Pilots who fly freestyle with 5-inch propellers crash often. They want a bare frame that takes their own motors, boards, camera and battery, and that can be mended at the field. We are a specialist maker selling through hobby dealers, and we need an FPV quadcopter frame kit, 2,000 a year. After the dealer's margin it may cost us €25 to make.

The motors are up to 29 mm across. They are held by M3 screws on 16 x 16 or 16 x 19 mm patterns, and a shaft clip 7 mm across stands 3 mm below the motor's base. Two circuit boards with M3 holes in a 30.5 mm square sit one above the other. Their solder joints must not touch conducting parts. The camera is 22 mm wide, with two M2 screws a side, 6.3 mm apart. The battery is strapped on. The frame meets wet grass, dust and hard ground.

Our shop routs, mills, turns, laser-cuts, prints and presses. Suppliers mould, cast, extrude, die-cut and coat, and sell standard hardware.

| Need | Target or limit |
|---|---|
| Motor diagonal | 215 mm |
| Propellers | 127 mm; 3 mm or more apart, 5 mm or more from the body |
| Size without propellers | 230 x 180 x 50 mm |
| Frame mass | 120 g at most |
| Peak thrust | 14 N a motor; motor mount moves 0.5 mm at most |
| Battery and action camera | 0.38 kg, in 0.75 kg flying mass |
| Sideways knock at a motor | 150 N, nothing breaks |
| Room above the board seats | 15 mm |
| Camera tilt | 0 to 40 degrees or more |
| Changing a broken arm | four of the frame's screws removed at most, one hexagon key |

# The design

**What the frame has to carry**

Four motors at 14 N lift 0.75 kg, so at full throttle each kilogram aboard weighs on the frame with 56 / 0.75 = 75 N. The 0.38 kg of battery and camera then presses on the frame with 28 N. Each arm is a cantilever with 14 N upward at its end. The 150 N sideways knock is more than ten times that, so the arm roots matter more than anything in normal flight.

**Fitting a body between the propellers**

With a 215 mm diagonal, a true X puts the motors 152 mm apart. The front discs then leave 25 mm between them, and a body that holds a 22 mm camera and its supports is about 30 mm wide. The blades would strike it.

I spread the motors sideways instead, to 37.5 degrees off the cross axis. They stand 170.6 mm apart across and 130.9 mm along. The discs clear the body by 7.1 mm and each other by 3.9 mm. There is little left to gain: at 36.2 degrees the front and rear discs touch.

Full rings round the propellers would make the craft more than 298 mm wide, against a limit of 230. Protection is therefore a short toe on each arm, 20.6 mm past the motor's centre. That is 6 mm beyond the largest motor.

**Separate arms, cut from flat sheet**

A single plate with four arms has no joints, but one broken arm scraps it. Four separate arms between two plates can be changed one at a time.

Aluminium arms just stiff enough for the 0.5 mm limit would be 4.3 mm thick. They would weigh about 60 g against 44 g in carbon, and take the frame to about 124 g. Glass-epoxy, at about 20 GPa, would bend 0.85 mm. Carbon-epoxy twill in a 0/90 lay-up has 50 GPa and 600 MPa in bending. The shop routs it under its phenolic laminate grade, and the parts list names that grade.

Shaped carbon arms would need moulds. At some €15,000 for a pair, that is €7.50 on each kit in the first year, 30% of the cost aim. Every structural plate is therefore flat and routed, with no tooling of its own.

The arm leaves its clamp 77 mm from the motor. With a mean width of 9 mm and 5.5 mm of thickness, it bends 14 x 77³ / (3 x 50,000 x 9 x 5.5³ / 12) = 0.34 mm. At 4 mm thick it would bend 0.9 mm. The weakest section is at the outer screw hole, where 7.6 mm of width remains: 14 x 86 / (7.6 x 5.5² / 6) = 31 MPa at most.

**Roots that cannot turn alone**

Two M3 screws hold each arm, one on the boards' 30.5 mm square and one on a 20 mm square, 7.4 mm apart. The 0.1 mm of play in the arm's holes alone would let a motor swing about 1.2 mm, nearly a third of the propeller gap. So the roots flare and butt on one another along the frame's two centre planes, on faces 10.8 and 4.8 mm long. No arm can swing without pushing the others.

The inner screw lies 1.2 mm off the arm's centre line, and the motor pocket is on one face only. The price is two hands of arm.

Under thrust, each arm lifts the X plate's lobe with about 14 x 106 / 29 = 51 N. A screw tightened to 1 N m clamps with about 1 / (0.2 x 0.003) = 1,700 N. Press nuts on top of the X plate take the screws, so all eight root screws are tightened from below.

**Two decks and the room for boards**

The board seats are 17.3 mm above the bottom plate. Bought aluminium standoffs of 35 mm leave 17.7 mm above them; 30 mm ones would leave only 12.7. Eight standoffs carry the top plate, which holds the battery. The kit has no strap; one can pass round this plate between the middle standoffs, where 7.7 mm stays free above the studs.

With all 28 N in the middle of the 50 mm span, the top plate sees about 14 x 21 / (11.6 x 2² / 6) = 38 MPa beside its centre window, where two rails of 5.8 mm remain. All five plates are 2 mm thick and together weigh about 30 g. At 3 mm they would add 15 g and break the mass limit.

**Boards over conducting carbon and steel**

The outer arm screws are 16 mm long. They run through their nuts and 5 mm into turned posts, which end in 10 mm M3 studs for the boards. Whether both boards fit on these with their grommets is still to be worked out; if not, the studs must grow into the 7.7 mm above them, less the strap's thickness. One screw thus clamps an arm and carries a post. Each post tightens on its steel nut, which sets all four seats at one height.

A silicone ring under the post is squeezed from 1.8 to 1.5 mm and holds down a 1 mm PET sheet that covers the nuts. The 12 mm inner screws end flush with the top of this sheet, 7.3 mm below the board seats. A second ring sits in a groove of the post and carries no load.

**Holding the camera without screws in the decks**

Two upright plates stand 22 mm apart, and the camera's own M2 screws clamp it between them. Brackets would add parts and screws. Instead, each plate has four tabs that stand in slots of the decks. Its shoulders span 35.1 mm against the standoffs' 35, so the decks spring slightly and grip it. An arc slot of 45 degrees sets the tilt. It starts straight below the pivot and runs toward the tail, so it dips the lens, where forward flight needs it raised.

**What the processes ask**

- **Routing** cannot leave a sharp inside corner. Windows have rounded corners, slots have round ends, and the tabs have relief cuts. Lead-ins and chamfers lie on one face of each plate, so it is cut in one set-up. Tumbling breaks the remaining edges.
- **The posts** are turned from 7075 bar and anodised.
- **The PET sheet** is laser-cut, and the foam battery pad is die-cut.
- **Screws, nuts, rings and standoffs** are standard goods.

**Building and mending**

1. Press the nuts into the X plate.
2. Push the eight root screws up through the bottom plate, where they locate the arms. Add the arms and the X plate, and tighten from below.
3. Fit the lower deck screws and standoffs, then the insulator and the ringed posts.
4. Stand the camera plates in their slots, fit and screw down the top plate, and stick on the pad.

The open sides are the cable ways. To change an arm, slacken the other root screws, take out its two and draw it out sideways. Each post must be held by its knurl while its screw turns, and thread locker renewed.

**Check against the brief**

| Target | Verdict |
|---|---|
| Diagonal 215 mm | Met: 2 x 107.5 mm |
| Motor mounts | Met: slots span 15 to 19 mm; pocket 7.5 x 3.5 mm for a 7 x 3 mm clip |
| Propeller gaps 3 and 5 mm | 3.9 and 7.1 mm as laid out; the loss to play at the roots is to be tested |
| Size 230 x 180 x 50 mm | Met: 206 x 159 x 43.7 mm |
| Mass 120 g | 108 g estimated; to be weighed |
| Mount moves 0.5 mm at most | 0.34 mm in the arm; with the clamped root, to be tested |
| Payload | Top plate about 38 MPa of 600; whole frame to be tested |
| 150 N knock | 150 x 86 / 102 mm³ = 126 MPa in the arm at its outer screw hole; the root joint is to be tested |
| Room above boards 15 mm | Met: 17.7 mm |
| Camera tilt | Missed: 45 degrees, but downward |
| Arm change | Met: two frame screws removed of four allowed, the other root screws slackened, one 2 mm key |
| Wet grass, dust, hard ground | Not shown: corrosion of metal on wet carbon and hard landings to be tested; boards need coating |
| €25 | Not costed until routing and hardware are priced; served by flat routed sheet, one thickness for five plates, and bought hardware |

The weak spots come from my own choices and stay open. The nose screw holes keep only 1.1 mm to the deck's edge, because I gave that width to the propeller gap. The edge there must move out 1 mm, which still leaves the blades 6.1 mm, for 5. The camera's grip depends on standoff length: 0.1 mm too long and it is gone. The shoulders must exceed the standoffs by more than the supplier's tolerance. The posts are rigid, so the boards need their own grommets. The inner screw tips are bare and rely on their distance from the boards. The kit's instructions must state this 7.3 mm; if solder joints reach nearly that far below the seats, the tips need caps.

**Open points**

- Before release, both camera plates must be turned upside down, front edge still in front, which puts the tilt slot above the pivot. The camera's room under the top plate has to be worked out.

design.py (build123d, millimetres) builds the pieces and their assembly, and ends with product, the parts list, where each made piece names the folder of its shop programs. Its other words: bodies: what moves as one, the first standing still; joins: how the copies of a body hold; joints: a tree, each at 0 in the pose drawn; holds_by: the pair that keeps a setting, or hand, or load; stops: copies that meet at the end of a range; order: each copy with the way it comes from, and how far; show: about six seconds of the product at work; comes_out: pulls right out; carries: the load of its use; yearly: how many are made in a year; spec: the ratings, loads, sizes and flows of such a product; tools: tool points with their payload.

FILE: design.py
"""Frame kit of a 5-inch FPV quadcopter: x across the body, the nose toward -y, standing on its screw heads."""

import math

from build123d import *


# Stock
CARBON_SHEET = "3K twill carbon-epoxy laminate, 0/90 lay-up"  # what arms and plates are cut from: 50 GPa, 600 MPa in bending
LAMINATE = "phenolic laminate"  # the nearest of the shop's grades, under which the carbon sheet is routed
STANDOFF_ALLOY, POST_ALLOY = "aluminium 6061-T6", "aluminium 7075-T6"
CLEAR_SHEET = "PET"  # bears thread locker
PLATE = 2
ARM_THICK = 5.5
INSULATOR_THICK = 1
PAD_THICK = 3

# Fasteners: ISO 7380 button screws of class 12.9, and press nuts.
# All threads are set with medium thread locker: 1 N m in the nuts, 0.6 N m in the standoffs, 0.3 N m on the stack posts.
M3 = 3
M3_PITCH = 0.5
M3_CORE = M3 - M3_PITCH
M3_MOUTH = 3.3  # countersink of a tapped hole
DRILL_POINT = 118
DRILL_TIP = M3_CORE / 2 / math.tan(math.radians(DRILL_POINT / 2))
SCREW_HOLE = 3.2
LEAD_IN = 0.3  # at the mouths of nut seats and tab slots
HEAD_D, HEAD_H, HEAD_RIM, HEAD_FLAT = 5.7, 1.65, 0.25, 2.5
KEY_AF, KEY_DEPTH = 2, 1.04
TIP_CHAMFER = 0.35
DECK_SCREW = 6  # length
ARM_SCREW = 12  # takes the whole thread of its nut and ends flush with the top of the insulator
STACK_SCREW = 16  # runs on through its nut into the stack post
NUT_D, NUT_H = 6, 1.5
NUT_SEAT = 4.2
NUT_SHANK_D, NUT_SHANK_H = NUT_SEAT + 0.1, 1.9  # over the serrations, which cut into the seat
NUT_CHAMFER = 0.2

# Layout
WHEELBASE = 215
MOTOR_BEARING = 37.5  # from the x axis
STACK = 30.5  # 30.5 x 30.5 flight controller pattern, M3
MINI_STACK = 20  # 20 x 20 flight controller pattern, M3
STANDOFF_PAIRS = [(12, -70.3), (12.5, -25), (12.5, 25), (9.5, 65.3)]
CENTRE_HOLE = 3  # stays empty
QUADRANTS = [(1, 1), (-1, 1), (-1, -1), (1, -1)]
STANDOFFS = [(side * x, y) for x, y in STANDOFF_PAIRS for side in (1, -1)]
STACK_HOLES = [(sx * STACK / 2, sy * STACK / 2) for sx, sy in QUADRANTS]
MINI_STACK_HOLES = [(sx * MINI_STACK / 2, sy * MINI_STACK / 2) for sx, sy in QUADRANTS]
MOTOR = Vector(WHEELBASE / 2, 0).rotate(Axis.Z, MOTOR_BEARING)
ARM_RUN = MOTOR - Vector(STACK_HOLES[0])  # the arm's centre line, from its stack screw to its motor
ARM_ANGLE = math.degrees(math.atan2(ARM_RUN.Y, ARM_RUN.X))

# Outlines are lists of corners (x, y, radius); those that are symmetric give one half.

# Arm: origin under the motor, x outward
# The four roots flare and butt on mitres in the frame's two centre planes, so no arm can slew without the other three.
# The play of the screw holes takes up the router's 0.05 on the mitres.
ROOT_FLARE = [(-110, 10, 0), (-94, 5.5, 10)]
ROOT_TIP = 2.3  # the point is cut back from the centre hole
ARM_OUTLINE = [*ROOT_FLARE, (-24, 4.05, 60), (-14, 4.8, 9), (-7.3, 11.1, 4), (1.5, 8.5, 18), (7.7, 9.9, 3), (13.5, 6.4, 20), (20.6, 3.3, 4.6)]
ARM_HOLE = 3.1
ARM_EDGE = 0.6  # chamfer round the upper edge; the lower one is broken by tumbling
MOTOR_SLOT_W = 3.2
MOTOR_SLOT_SPAN = (15, 19)  # takes the 16 x 16 and 16 x 19 M3 motor patterns
CLIP_POCKET_D, CLIP_POCKET_DEPTH = 7.5, 3.5  # clears the clip on the motor's shaft
GUARD_EYE = [(12.5, 2.8), (15.3, 2.4)]  # place and radius of each end

# Camera plate: origin at its lower front corner, x toward the tail, y up
STANDOFF_LENGTH = 35
CAMERA_BAY = 22  # between the plates: the width of a mini FPV camera, clamped by its M2 side screws
CAMERA_X = (CAMERA_BAY + PLATE) / 2
CAMERA_Y = -66.1
CAMERA_LENGTH = 37
CAMERA_HEIGHT = STANDOFF_LENGTH + 2 * PLATE
CAMERA_NIP = 0.1  # the shoulders span this much more than the standoffs, so the decks spring and clamp the plate
SHOULDER_SPAN = STANDOFF_LENGTH + CAMERA_NIP
TAB, TAB_HEIGHT = 4.2, (CAMERA_HEIGHT - SHOULDER_SPAN) / 2
TAB_SLOT = 6  # over its round ends, which stop the tab's corners with 0.3 of play
TAB_PLAY = 0.1  # across the slot
TAB_RELIEF = 0.9
SHOULDER, RECESS_START, RECESS_DEPTH = 7.6, 9.5, 1.7
CAMERA_WAIST = [(0, 29.7, 3), (5, 14.8, 5), (0, 9.2, 3)]
CAMERA_WINDOWS = [
    [(9.5, 28.9, 1.8), (15.7, 19.2, 2.6), (23.1, 25.6, 2.4), (21.5, 28.9, 2)],
    [(16.3, 10.5, 1.6), (27.4, 10.5, 1.4), (21.8, 18.2, 2.4)],
]
PIVOT, PIVOT_D = (8.8, 18.7), 2.1  # for the camera's M2 side screws
TILT_SLOT_W = 2.2
REAR_PIVOT = (28.7, 19.8)
TILT_SLOTS = [(PIVOT, 6.3, 270, 45), (REAR_PIVOT, 2.9, 90, 50), (REAR_PIVOT, 2.9, 270, 50)]  # centre, radius, start, sweep
TAB_SLOTS = [(side * CAMERA_X, CAMERA_Y + y) for y in (TAB / 2, CAMERA_LENGTH - TAB / 2) for side in (1, -1)]

# Decks
STRAP_RECESS = [(14.7, -59.6, 1.5), (14, -58.2, 1.5), (14, -42.6, 1.5), (15.1, -41, 1.5)]
TAIL_DIAMOND = [(0, 19.6, 3), (7.6, 26, 3.5), (0, 38.2, 1.2)]
TAIL_TRIANGLE = [(11, 30.5, 1.2), (8, 55.8, 1.1), (1.8, 45.2, 2.5)]
TOP_OUTLINE = [
    (0, -60.3, 0), (5.6, -60.3, 7), (9.9, -73.3, 2.6), (14.7, -73.3, 2.4), *STRAP_RECESS,
    (15.3, -27.2, 2), (15.9, -25, 3), (15.3, -22.8, 2), (15.3, 22.8, 2), (15.9, 25, 3), (15.1, 27.2, 2),
    (12.4, 68.5, 3.1), (6.3, 68.5, 3), (5.9, 61.5, 6), (0, 51.7, 1.3),
]
TOP_NOSE_DIAMOND = [(0, -39.3, 1.3), (6.9, -28.7, 2.5), (0, -23, 2)]
TOP_NOSE_WINDOW = [(9.3, -61, 1.3), (9.3, -43, 2), (6.6, -40.2, 1.6), (2, -47.5, 3)]
CROSS_WINDOW = [(0, -8.7, 3), (9.5, -14.2, 1.2), (9.5, -3.7, 2), (4, 0, 1.5), (9.5, 3.7, 2), (9.5, 14.2, 1.2), (0, 8.7, 3)]

# Bottom plate and X plate share the lobes that clamp the arms
LOBE_OUTER, LOBE_INNER = (25.4, 16.6), (19.8, 24.4)
LOBE_R = 1.5
WAIST = (9.5, 0, 21)
CLAMP_SIDE = [
    (LOBE_INNER[0], -LOBE_INNER[1], LOBE_R), (LOBE_OUTER[0], -LOBE_OUTER[1], LOBE_R), WAIST,
    (*LOBE_OUTER, LOBE_R), (*LOBE_INNER, LOBE_R),
]
X_PLATE_OUTLINE = [(0, -9, 22), *CLAMP_SIDE, (0, 9, 22)]  # front and rear hollows
X_PLATE_EDGE = 0.3
WAIST_TRIANGLE = [(7.8, 0, 1), (14, -5.8, 1), (14, 5.8, 1)]  # in both plates
BOTTOM_OUTLINE = [
    (0, -70.6, 10), (9.6, -77.4, 4), (14.7, -74.9, 4), *STRAP_RECESS, (15.1, -33.5, 28), *CLAMP_SIDE,
    (14.8, 32, 20), (12.3, 66.7, 3), (0, 78, 7),
]
BOTTOM_NOSE_TRIANGLE = [(0, -55.7, 2), (7.4, -68.3, 2), (0, -68.3, 0)]
BOTTOM_NOSE_WINDOW = [(9.8, -63.2, 1.7), (9.8, -43.3, 2.5), (6.5, -40.2, 2), (1.4, -48, 4)]  # between the camera plates
BOTTOM_NOSE_DIAMOND = [(0, -40, 1.5), (7.2, -29, 3.5), (0, -22.7, 2.5)]
BOTTOM_TAIL_TRIANGLE = [(0, 51.3, 1.3), (6.2, 62.6, 1.8), (0, 64.2, 12)]

# Battery pad
PAD_OUTLINE = [
    (0, -14.2, 3), (10.8, -22.2, 3.5), (14.7, -18.6, 3), (14.7, 21, 2), (9.3, 21.8, 2.8), (9.3, 26, 2.8), (11, 29.3, 2), (0, 46, 1),
]
PAD_DIAMOND = [(0, 19.4, 3), (8.2, 26.3, 3.5), (0, 39, 1.2)]

# Standoff: a bought M3 x 35 spacer with a diamond knurl, DIN 82 RGE 1
STANDOFF_D = 5
STANDOFF_CHAMFER = 0.2
STANDOFF_THREAD, STANDOFF_DRILL = 7, 9  # depths
STANDOFF_LAND = 0.5  # plain at each end
DIAMONDS_ROUND, DIAMOND_ROWS, DIAMOND_DEPTH = 16, 15, 0.2  # rows in each half of the length

# Stack post: a spigot, two knurled flanges with a ring groove between them, an M3 stud on top.
# The spigot passes through the lower ring and the insulator and is tightened on the steel press nut, which locks the post
# and sets the height of the board and the squeeze of the ring. The post is rigid: a board's own grommets filter vibration.
RING_BORE, RING_CORD = 4, 1.8  # ISO 3601 O-ring, stretched 5% on spigot and neck
RING_GAP = 1.5  # between insulator and flange: the lower ring is squeezed 17% and holds the insulator down
POST_D = 6.2
POST_FLANGE = 2
POST_GROOVE = RING_CORD
POST_NECK_D = 4.2  # of neck and spigot
POST_SPIGOT = INSULATOR_THICK + RING_GAP
SPIGOT_LEAD = 0.5  # a taper that ends smaller than the ring's bore
POST_BODY = POST_SPIGOT + 2 * POST_FLANGE + POST_GROOVE
GROOVE_MIDDLE = POST_SPIGOT + POST_FLANGE + POST_GROOVE / 2
POST_STUD = 10
POST_CHAMFER = 0.15
POST_THREAD, POST_DRILL = 6.5, 7.3  # depths
STUD_RUN_OUT = 1
KNURL_TEETH, KNURL_GROOVE, KNURL_DEPTH = 24, 0.5, 0.1  # straight knurl, DIN 82 RAA 0.8

# Insulator: a sheet over the inner nuts, with an ear round each post
INSULATOR = 35.5
INSULATOR_HOLE = POST_NECK_D + 0.2
TIP_HOLE = 3.5  # clears the tip of each arm screw
EAR_R, EAR_BLEND = 3.3, 1

# Levels
BOTTOM_Z = HEAD_H
ARM_Z = BOTTOM_Z + PLATE
X_PLATE_Z = ARM_Z + ARM_THICK
NUT_Z = X_PLATE_Z + PLATE
INSULATOR_Z = NUT_Z + NUT_H
RING_SEAT_Z = INSULATOR_Z + INSULATOR_THICK
POST_Z = NUT_Z + NUT_H
TOP_Z = ARM_Z + STANDOFF_LENGTH
PAD_Z = TOP_Z + PLATE

ON_BASE = (Align.CENTER, Align.CENTER, Align.MIN)
HANGING = (Align.CENTER, Align.CENTER, Align.MAX)


def rounded(corners):
    """A polygon whose corners are rounded, each by its own radius."""
    with BuildSketch() as profile:
        Polygon(*[(x, y) for x, y, _ in corners], align=None)
        for x, y, radius in corners:
            if radius:
                fillet(profile.vertices().sort_by_distance((x, y, 0))[0], radius)
    return profile.sketch


def other_side(corners):
    return [(-x, y, radius) for x, y, radius in reversed(corners)]


def both_halves(half):
    """All corners of a profile, from those of its half on +x."""
    return [(x, y, radius) for x, y, radius in half if x or radius] + [(x, y, radius) for x, y, radius in other_side(half) if x]


def symmetric(half):
    return rounded(both_halves(half))


def pair(corners):
    """A window and its twin across the centre line."""
    return [rounded(corners), rounded(other_side(corners))]


def on_arm(x, y):
    """A point of the frame, as the rear left arm sees it."""
    point = (Vector(x, y) - MOTOR).rotate(Axis.Z, -ARM_ANGLE)
    return point.X, point.Y


def make_arm_a():
    """Rear left and front right arm."""
    quadrant = [(0, ROOT_TIP), (ROOT_TIP, 0), (WHEELBASE, 0), (0, WHEELBASE)]
    near, far = (span / 2 for span in MOTOR_SLOT_SPAN)
    (eye_x, eye_r), (tip_x, tip_r) = GUARD_EYE
    lean = math.degrees(math.asin((eye_r - tip_r) / (tip_x - eye_x)))
    flank = Vector(0, 1).rotate(Axis.Z, -lean)
    with BuildPart() as arm:
        with BuildSketch():
            add(rounded(ARM_OUTLINE + [(x, -y, radius) for x, y, radius in reversed(ARM_OUTLINE)]))
            Polygon(*[on_arm(*corner) for corner in quadrant], align=None, mode=Mode.INTERSECT)
        extrude(amount=ARM_THICK)
        chamfer(arm.edges().group_by(Axis.Z)[-1], ARM_EDGE)
        with BuildSketch():
            with PolarLocations((near + far) / 2, 4, start_angle=45):
                SlotCenterToCenter(far - near, MOTOR_SLOT_W)
            with BuildLine():
                side = Line(Vector(eye_x, 0) + flank * eye_r, Vector(tip_x, 0) + flank * tip_r)
                twin = mirror(side, Plane.XZ).edge()
                ThreePointArc(side @ 0, (eye_x - eye_r, 0), twin @ 0)
                ThreePointArc(side @ 1, (tip_x + tip_r, 0), twin @ 1)
            make_face()
            with Locations(on_arm(*STACK_HOLES[0]), on_arm(*MINI_STACK_HOLES[0])):
                Circle(ARM_HOLE / 2)
        extrude(amount=ARM_THICK, mode=Mode.SUBTRACT)
        with Locations((0, 0, ARM_THICK)):
            Hole(CLIP_POCKET_D / 2, CLIP_POCKET_DEPTH)
    return arm.part


def make_arm_b():
    """Front left and rear right arm: the other hand of root."""
    with BuildPart() as arm:
        add(mirror(make_arm_a(), Plane.XZ, mode=Mode.PRIVATE))
    return arm.part


def tab_slots():
    """In both decks, for the tabs of the camera plates."""
    with BuildSketch() as slots:
        with Locations(*TAB_SLOTS):
            SlotOverall(TAB_SLOT, PLATE + TAB_PLAY, rotation=90)
    return slots.sketch


def make_bottom_plate():
    windows = [
        symmetric(BOTTOM_NOSE_TRIANGLE), *pair(BOTTOM_NOSE_WINDOW), symmetric(BOTTOM_NOSE_DIAMOND), *pair(WAIST_TRIANGLE),
        symmetric(TAIL_DIAMOND), *pair(TAIL_TRIANGLE), symmetric(BOTTOM_TAIL_TRIANGLE),
    ]
    with BuildPart() as plate:
        extrude(symmetric(BOTTOM_OUTLINE), PLATE)
        for window in windows:
            extrude(window, PLATE, mode=Mode.SUBTRACT)
        extrude(tab_slots(), PLATE, mode=Mode.SUBTRACT)
        chamfer(plate.edges(Select.LAST).group_by(Axis.Z)[-1], LEAD_IN)
        with Locations(*STANDOFFS, *STACK_HOLES, *MINI_STACK_HOLES):
            Hole(SCREW_HOLE / 2)
        Hole(CENTRE_HOLE / 2)
    return plate.part


def make_top_plate():
    windows = [*pair(TOP_NOSE_WINDOW), symmetric(TOP_NOSE_DIAMOND), symmetric(CROSS_WINDOW), symmetric(TAIL_DIAMOND), *pair(TAIL_TRIANGLE)]
    with BuildPart() as plate:
        extrude(symmetric(TOP_OUTLINE), PLATE)
        for window in windows:
            extrude(window, PLATE, mode=Mode.SUBTRACT)
        extrude(tab_slots(), PLATE, mode=Mode.SUBTRACT)
        chamfer(plate.edges(Select.LAST).group_by(Axis.Z)[0], LEAD_IN)
        with Locations(*STANDOFFS):
            Hole(SCREW_HOLE / 2)
    return plate.part


def make_x_plate():
    with BuildPart() as plate:
        extrude(symmetric(X_PLATE_OUTLINE), PLATE)
        chamfer(plate.edges().group_by(Axis.Z)[-1], X_PLATE_EDGE)
        for window in pair(WAIST_TRIANGLE):
            extrude(window, PLATE, mode=Mode.SUBTRACT)
        with Locations(*STACK_HOLES, *MINI_STACK_HOLES):
            Hole(NUT_SEAT / 2)  # seats of the M3 press nuts
        chamfer(plate.edges(Select.LAST).group_by(Axis.Z)[-1], LEAD_IN)
        Hole(CENTRE_HOLE / 2)
    return plate.part


def make_camera_plate():
    """Its outline is the same when turned half round: four tabs, each with a relief and a shoulder."""
    corner = [(0, 0, 0), (TAB, 0, 0), (TAB, TAB_HEIGHT, 0), (SHOULDER, TAB_HEIGHT, 0), (RECESS_START, PLATE + RECESS_DEPTH, 2)]
    half = CAMERA_WAIST + corner + [(CAMERA_LENGTH - x, y, radius) for x, y, radius in reversed(corner)]
    outline = half + [(CAMERA_LENGTH - x, CAMERA_HEIGHT - y, radius) for x, y, radius in half]
    with BuildPart() as plate:
        extrude(rounded(outline), PLATE)
        for window in CAMERA_WINDOWS:
            extrude(rounded(window), PLATE, mode=Mode.SUBTRACT)
        with BuildSketch():
            with Locations((CAMERA_LENGTH / 2, CAMERA_HEIGHT / 2)):
                with GridLocations(CAMERA_LENGTH - 2 * (TAB + TAB_RELIEF), SHOULDER_SPAN, 2, 2):
                    Circle(TAB_RELIEF)
            for centre, radius, start, sweep in TILT_SLOTS:
                with BuildLine(mode=Mode.PRIVATE) as path:
                    CenterArc(centre, radius, start, sweep)
                SlotArc(path.edge(), TILT_SLOT_W)
        extrude(amount=PLATE, mode=Mode.SUBTRACT)
        with Locations(PIVOT):
            Hole(PIVOT_D / 2)
    return plate.part


def make_battery_pad():
    with BuildPart() as pad:
        extrude(symmetric(PAD_OUTLINE), PAD_THICK)
        for window in (CROSS_WINDOW, PAD_DIAMOND):
            extrude(symmetric(window), PAD_THICK, mode=Mode.SUBTRACT)
    return pad.part


def make_insulator():
    with BuildPart() as sheet:
        with BuildSketch() as outline:
            RectangleRounded(INSULATOR, INSULATOR, (INSULATOR - STACK) / 2)
            with Locations(*STACK_HOLES):
                Circle(EAR_R)
            fillet(outline.edges().filter_by(GeomType.LINE).vertices(), EAR_BLEND)
        extrude(amount=INSULATOR_THICK)
        with Locations(*STACK_HOLES):
            Hole(INSULATOR_HOLE / 2)
        with Locations(*MINI_STACK_HOLES):
            Hole(TIP_HOLE / 2)
    return sheet.part


def tapped_hole(thread, drill):
    """Half section of a blind M3 hole that runs up from the origin."""
    with BuildSketch(Plane.XZ) as section:
        Polygon(
            (0, 0), (M3_MOUTH / 2, 0), (M3 / 2, (M3_MOUTH - M3) / 2), (M3 / 2, thread),
            (M3_CORE / 2, thread), (M3_CORE / 2, drill), (0, drill + DRILL_TIP), align=None,
        )
    return section.sketch


def make_standoff():
    """Its knurl is lofted through star sections, whose crests and roots change places from row to row."""
    middle = STANDOFF_LENGTH / 2
    with BuildPart() as standoff:
        for row in range(DIAMOND_ROWS + 1):
            with BuildSketch(Plane.XY.offset(STANDOFF_LAND + row * (middle - STANDOFF_LAND) / DIAMOND_ROWS)):
                radii = [STANDOFF_D / 2 - DIAMOND_DEPTH * ((row + n) % 2) for n in range(2 * DIAMONDS_ROUND)]
                Polygon(*[Vector(r, 0).rotate(Axis.Z, n * 180 / DIAMONDS_ROUND) for n, r in enumerate(radii)], align=None)
        loft(ruled=True)
        Cylinder(STANDOFF_D / 2, STANDOFF_LAND, align=ON_BASE)
        chamfer(standoff.edges().sort_by(Axis.Z)[0], STANDOFF_CHAMFER)
        revolve(tapped_hole(STANDOFF_THREAD, STANDOFF_DRILL), Axis.Z, mode=Mode.SUBTRACT)
        mirror(about=Plane.XY.offset(middle))
    return standoff.part


def make_stack_post():
    neck, rim, stud = POST_NECK_D / 2, POST_D / 2, M3 / 2
    groove_floor, groove_roof = GROOVE_MIDDLE - POST_GROOVE / 2, GROOVE_MIDDLE + POST_GROOVE / 2
    top = POST_BODY + POST_STUD
    with BuildPart() as post:
        with BuildSketch(Plane.XZ):
            Polygon(
                (0, 0), (neck - POST_CHAMFER, 0), (neck, SPIGOT_LEAD), (neck, POST_SPIGOT),
                (rim, POST_SPIGOT), (rim, groove_floor), (neck, groove_floor), (neck, groove_roof), (rim, groove_roof),
                (rim, POST_BODY - POST_CHAMFER), (rim - POST_CHAMFER, POST_BODY),
                (stud, POST_BODY), (stud, top - TIP_CHAMFER), (stud - TIP_CHAMFER, top), (0, top), align=None,
            )
        revolve(axis=Axis.Z)
        revolve(tapped_hole(POST_THREAD, POST_DRILL), Axis.Z, mode=Mode.SUBTRACT)
        with BuildSketch():
            with PolarLocations(rim, KNURL_TEETH):
                Polygon((-KNURL_DEPTH, 0), (0, -KNURL_GROOVE / 2), (0, KNURL_GROOVE / 2), align=None)
        extrude(amount=top, mode=Mode.SUBTRACT)
    return post.part


def make_damping_ring():
    with BuildPart() as ring:
        Torus((RING_BORE + RING_CORD) / 2, RING_CORD / 2)
    return ring.part


def make_press_nut():
    with BuildPart() as nut:
        Cylinder(NUT_D / 2, NUT_H, align=ON_BASE)
        Cylinder(NUT_SHANK_D / 2, NUT_SHANK_H, align=HANGING)
        levels = nut.edges().group_by(Axis.Z)
        chamfer(levels[0] + levels[-1], NUT_CHAMFER)
        Hole(M3 / 2)
        chamfer(nut.edges(Select.LAST).filter_by(GeomType.CIRCLE), (M3_MOUTH - M3) / 2)
    return nut.part


def button_screw(length):
    with BuildPart() as screw:
        with BuildSketch(Plane.XZ):
            with BuildLine():
                Polyline(
                    (HEAD_FLAT / 2, HEAD_H), (0, HEAD_H), (0, -length), (M3 / 2 - TIP_CHAMFER, -length),
                    (M3 / 2, TIP_CHAMFER - length), (M3 / 2, 0), (HEAD_D / 2, 0), (HEAD_D / 2, HEAD_RIM),
                )
                RadiusArc((HEAD_FLAT / 2, HEAD_H), (HEAD_D / 2, HEAD_RIM), M3)
            make_face()
        revolve(axis=Axis.Z)
        with BuildSketch(Plane.XY.offset(HEAD_H)):
            RegularPolygon(KEY_AF / 2, 6, major_radius=False)
        extrude(amount=-KEY_DEPTH, mode=Mode.SUBTRACT)
    return screw.part


def make_deck_screw():
    return button_screw(DECK_SCREW)


def make_arm_screw():
    return button_screw(ARM_SCREW)


def make_stack_screw():
    return button_screw(STACK_SCREW)


if __name__ == "__main__":
    arm_a, arm_b, camera_plate = make_arm_a(), make_arm_b(), make_camera_plate()
    standoff, post, ring, nut = make_standoff(), make_stack_post(), make_damping_ring(), make_press_nut()
    deck_screw, arm_screw, stack_screw = make_deck_screw(), make_arm_screw(), make_stack_screw()
    HEAD_DOWN, UPRIGHT = (180, 0, 0), (90, 90, 0)
    assembly = Compound(children=[
        Location((0, 0, BOTTOM_Z)) * make_bottom_plate(),  # Bottom plate-1
        Location((MOTOR.X, MOTOR.Y, ARM_Z), ARM_ANGLE) * arm_a,  # Arm A-1
        Location((-MOTOR.X, -MOTOR.Y, ARM_Z), 180 + ARM_ANGLE) * arm_a,  # Arm A-2
        Location((MOTOR.X, -MOTOR.Y, ARM_Z), -ARM_ANGLE) * arm_b,  # Arm B-1
        Location((-MOTOR.X, MOTOR.Y, ARM_Z), 180 - ARM_ANGLE) * arm_b,  # Arm B-2
        Location((0, 0, X_PLATE_Z)) * make_x_plate(),  # X plate-1
        *[Location((x, y, NUT_Z)) * nut for x, y in STACK_HOLES + MINI_STACK_HOLES],  # Press nut
        *[Location((x, y, BOTTOM_Z), HEAD_DOWN) * arm_screw for x, y in MINI_STACK_HOLES],  # Arm screw
        *[Location((x, y, BOTTOM_Z), HEAD_DOWN) * stack_screw for x, y in STACK_HOLES],  # Stack screw
        Location((0, 0, INSULATOR_Z)) * make_insulator(),  # Insulator-1
        *[Location((x, y, RING_SEAT_Z + RING_GAP / 2)) * ring for x, y in STACK_HOLES],  # Damping ring
        *[Location((x, y, POST_Z)) * post for x, y in STACK_HOLES],  # Stack post
        *[Location((x, y, POST_Z + GROOVE_MIDDLE)) * ring for x, y in STACK_HOLES],  # Damping ring
        *[Location((x, y, ARM_Z)) * standoff for x, y in STANDOFFS],  # Standoff
        *[Location((x, y, BOTTOM_Z), HEAD_DOWN) * deck_screw for x, y in STANDOFFS],  # Deck screw
        *[Location((side * CAMERA_X - PLATE / 2, CAMERA_Y, BOTTOM_Z), UPRIGHT) * camera_plate for side in (1, -1)],  # Camera plate
        Location((0, 0, TOP_Z)) * make_top_plate(),  # Top plate-1
        *[Location((x, y, PAD_Z)) * deck_screw for x, y in STANDOFFS],  # Deck screw
        Location((0, 0, PAD_Z)) * make_battery_pad(),  # Battery pad-1
    ])


def copies(name, first, last):
    return [f"{name}-{n}" for n in range(first, last + 1)]


def m3_thread(male, start, end):
    return {"male": male, "d": M3, "pitch": M3_PITCH, "from": [0, 0, start], "to": [0, 0, end]}


CARBON = "#3b3a40 plastic"  # matt twill weave
BLUE = "#2f62d8 anodised aluminium"
GOLD = "gold"  # titanium nitride
ABOVE, BELOW = [0, 0, 1], [0, 0, -1]
ARMS = copies("Arm A", 1, 2) + copies("Arm B", 1, 2)
POSTS = range(1, 5)
POST_TURNS = (BOTTOM_Z + STACK_SCREW - POST_Z) / M3_PITCH
THRUST = 14  # newtons, the peak of a 2207 motor with a 5-inch propeller
PAYLOAD = 0.38  # kilograms, battery and action camera
FLYING_MASS = 0.75  # kilograms, with that payload

product = {
    "name": "FPV quadcopter frame kit, 215 mm",
    "yearly": 2000,
    "pieces": {
        "Bottom plate": {"folder": "bottom_plate", "material": LAMINATE, "finish": CARBON},
        "Arm A": {"folder": "arm_a", "material": LAMINATE, "finish": CARBON},
        "Arm B": {"folder": "arm_b", "material": LAMINATE, "finish": CARBON},
        "X plate": {"folder": "x_plate", "material": LAMINATE, "finish": CARBON},
        "Camera plate": {"folder": "camera_plate", "material": LAMINATE, "finish": CARBON},
        "Top plate": {"folder": "top_plate", "material": LAMINATE, "finish": CARBON},
        "Standoff": {"bought": f"knurled aluminium round spacer M3 x {STANDOFF_LENGTH}, tapped at both ends, outside {STANDOFF_D}",
                     "material": STANDOFF_ALLOY, "finish": BLUE, "grams": 1.4,
                     "threads": [m3_thread(False, 0, STANDOFF_THREAD), m3_thread(False, STANDOFF_LENGTH, STANDOFF_LENGTH - STANDOFF_THREAD)]},
        "Stack post": {"folder": "stack_post", "material": POST_ALLOY, "finish": BLUE,
                       "threads": [m3_thread(False, 0, POST_THREAD), m3_thread(True, POST_BODY + POST_STUD, POST_BODY + STUD_RUN_OUT)]},
        "Insulator": {"folder": "insulator", "material": CLEAR_SHEET, "finish": "clear"},
        "Battery pad": {"folder": "battery_pad", "material": "foam", "finish": "#2b2628 foam"},
        "Damping ring": {"bought": f"ORING {RING_BORE}x{RING_CORD}", "material": "silicone", "finish": "#c8452f rubber"},
        "Press nut": {"bought": "knurled broaching nut M3 for 2 mm laminate", "material": "steel", "finish": "zinc steel", "grams": 0.3,
                      "threads": [m3_thread(False, -NUT_SHANK_H, NUT_H)]},
        "Deck screw": {"bought": f"ISO7380 M3x{DECK_SCREW}", "material": "steel", "finish": GOLD},
        "Arm screw": {"bought": f"ISO7380 M3x{ARM_SCREW}", "material": "steel", "finish": GOLD},
        "Stack screw": {"bought": f"ISO7380 M3x{STACK_SCREW}", "material": "steel", "finish": GOLD},
    },
    # The kit is sold without motors or electrics. All that a hand turns on it are the knurled posts, each down onto its nut.
    "bodies": {
        "frame": ["Bottom plate-1"],
        **{f"post {n}": [f"Stack post-{n}", f"Damping ring-{n}", f"Damping ring-{n + 4}"] for n in POSTS},
    },
    "joints": [
        {"name": f"post {n}", "type": "screw", "on": "frame", "moves": f"post {n}", "at": [x, y, POST_Z], "axis": ABOVE,
         "pitch": M3_PITCH, "range": [0, POST_TURNS * 360], "comes_out": True, "holds_by": [f"Press nut-{n}", f"Stack post-{n}"]}
        for n, (x, y) in zip(POSTS, STACK_HOLES)
    ],
    "stops": [{"joint": f"post {n}", "at": 0, "between": [f"Stack post-{n}", f"Press nut-{n}"]} for n in POSTS],
    "joins": [
        *[[name, "X plate-1", "press"] for name in copies("Press nut", 1, 8)],
        ["Battery pad-1", "Top plate-1", "glue"],  # by its adhesive back
    ],
    "order": [
        {"put": ["Bottom plate-1"]},
        # The eight root screws stand loose in the bottom plate as locating pins, and each arm drops over two of them
        {"put": copies("Stack screw", 1, 4), "from": BELOW, "travel": 25},
        {"put": copies("Arm screw", 1, 4), "from": BELOW, "travel": 20},
        *[{"put": [name], "from": ABOVE, "travel": 38} for name in ARMS],
        # The brace is laid on the tips of the long screws; they draw it down, and then all eight are tightened from below
        {"group": "brace", "steps": [{"put": ["X plate-1"]}, {"put": copies("Press nut", 1, 8), "from": ABOVE, "travel": 8}]},
        {"put": ["@brace"], "from": ABOVE, "travel": 50},
        # Each standoff is spun by its knurl onto a screw that already stands in the plate
        {"put": copies("Deck screw", 1, 8), "from": BELOW, "travel": 15},
        {"put": copies("Standoff", 1, 8), "from": ABOVE, "travel": 12},
        {"put": ["Insulator-1"], "from": ABOVE, "travel": 68},
        # Both rings are rolled onto a post first, and stay on it by their stretch
        *[step for n in POSTS for step in (
            {"group": f"ringed post {n}", "steps": [
                {"put": [f"Stack post-{n}"]},
                {"put": [f"Damping ring-{n}"], "from": BELOW, "travel": 6},
                {"put": [f"Damping ring-{n + 4}"], "from": ABOVE, "travel": 16},
            ]},
            {"put": [f"@ringed post {n}"], "from": ABOVE, "travel": 80},
        )],
        {"put": copies("Camera plate", 1, 2), "from": ABOVE, "travel": 65},
        {"put": ["Top plate-1"], "from": ABOVE, "travel": 95},
        {"put": copies("Deck screw", 9, 16), "from": ABOVE, "travel": 108},
        {"put": ["Battery pad-1"], "from": ABOVE, "travel": 115},
    ],
    "show": [
        {"move": {f"post {n}": 6 * 360 for n in POSTS}, "seconds": 2},
        {"move": {"post 1": 0, "post 3": 0}, "seconds": 2},
        {"move": {"post 2": 0, "post 4": 0}, "seconds": 2},
    ],
    # The action camera rides on the nose of the top plate, but is counted on the pad with the battery
    "tools": [{"on": "Battery pad-1", "at": [0, 0, PAD_Z + PAD_THICK], "payload_kg": PAYLOAD}],
    "carries": [{"on": ["Battery pad-1"], "newtons": 4 * THRUST * PAYLOAD / FLYING_MASS}],  # at full throttle
    "spec": {
        "grams": 108,
        "mates": [["Insulator-1", f"holes {STACK}"], ["Stack post-1", "M3"]],
        "loads": [
            {"on": name, "newtons": THRUST, "way": ABOVE, "at": [sx * MOTOR.X, sy * MOTOR.Y, X_PLATE_Z]}
            for name, (sx, sy) in zip(ARMS, [(1, 1), (-1, -1), (1, -1), (-1, 1)])
        ],
    },
}
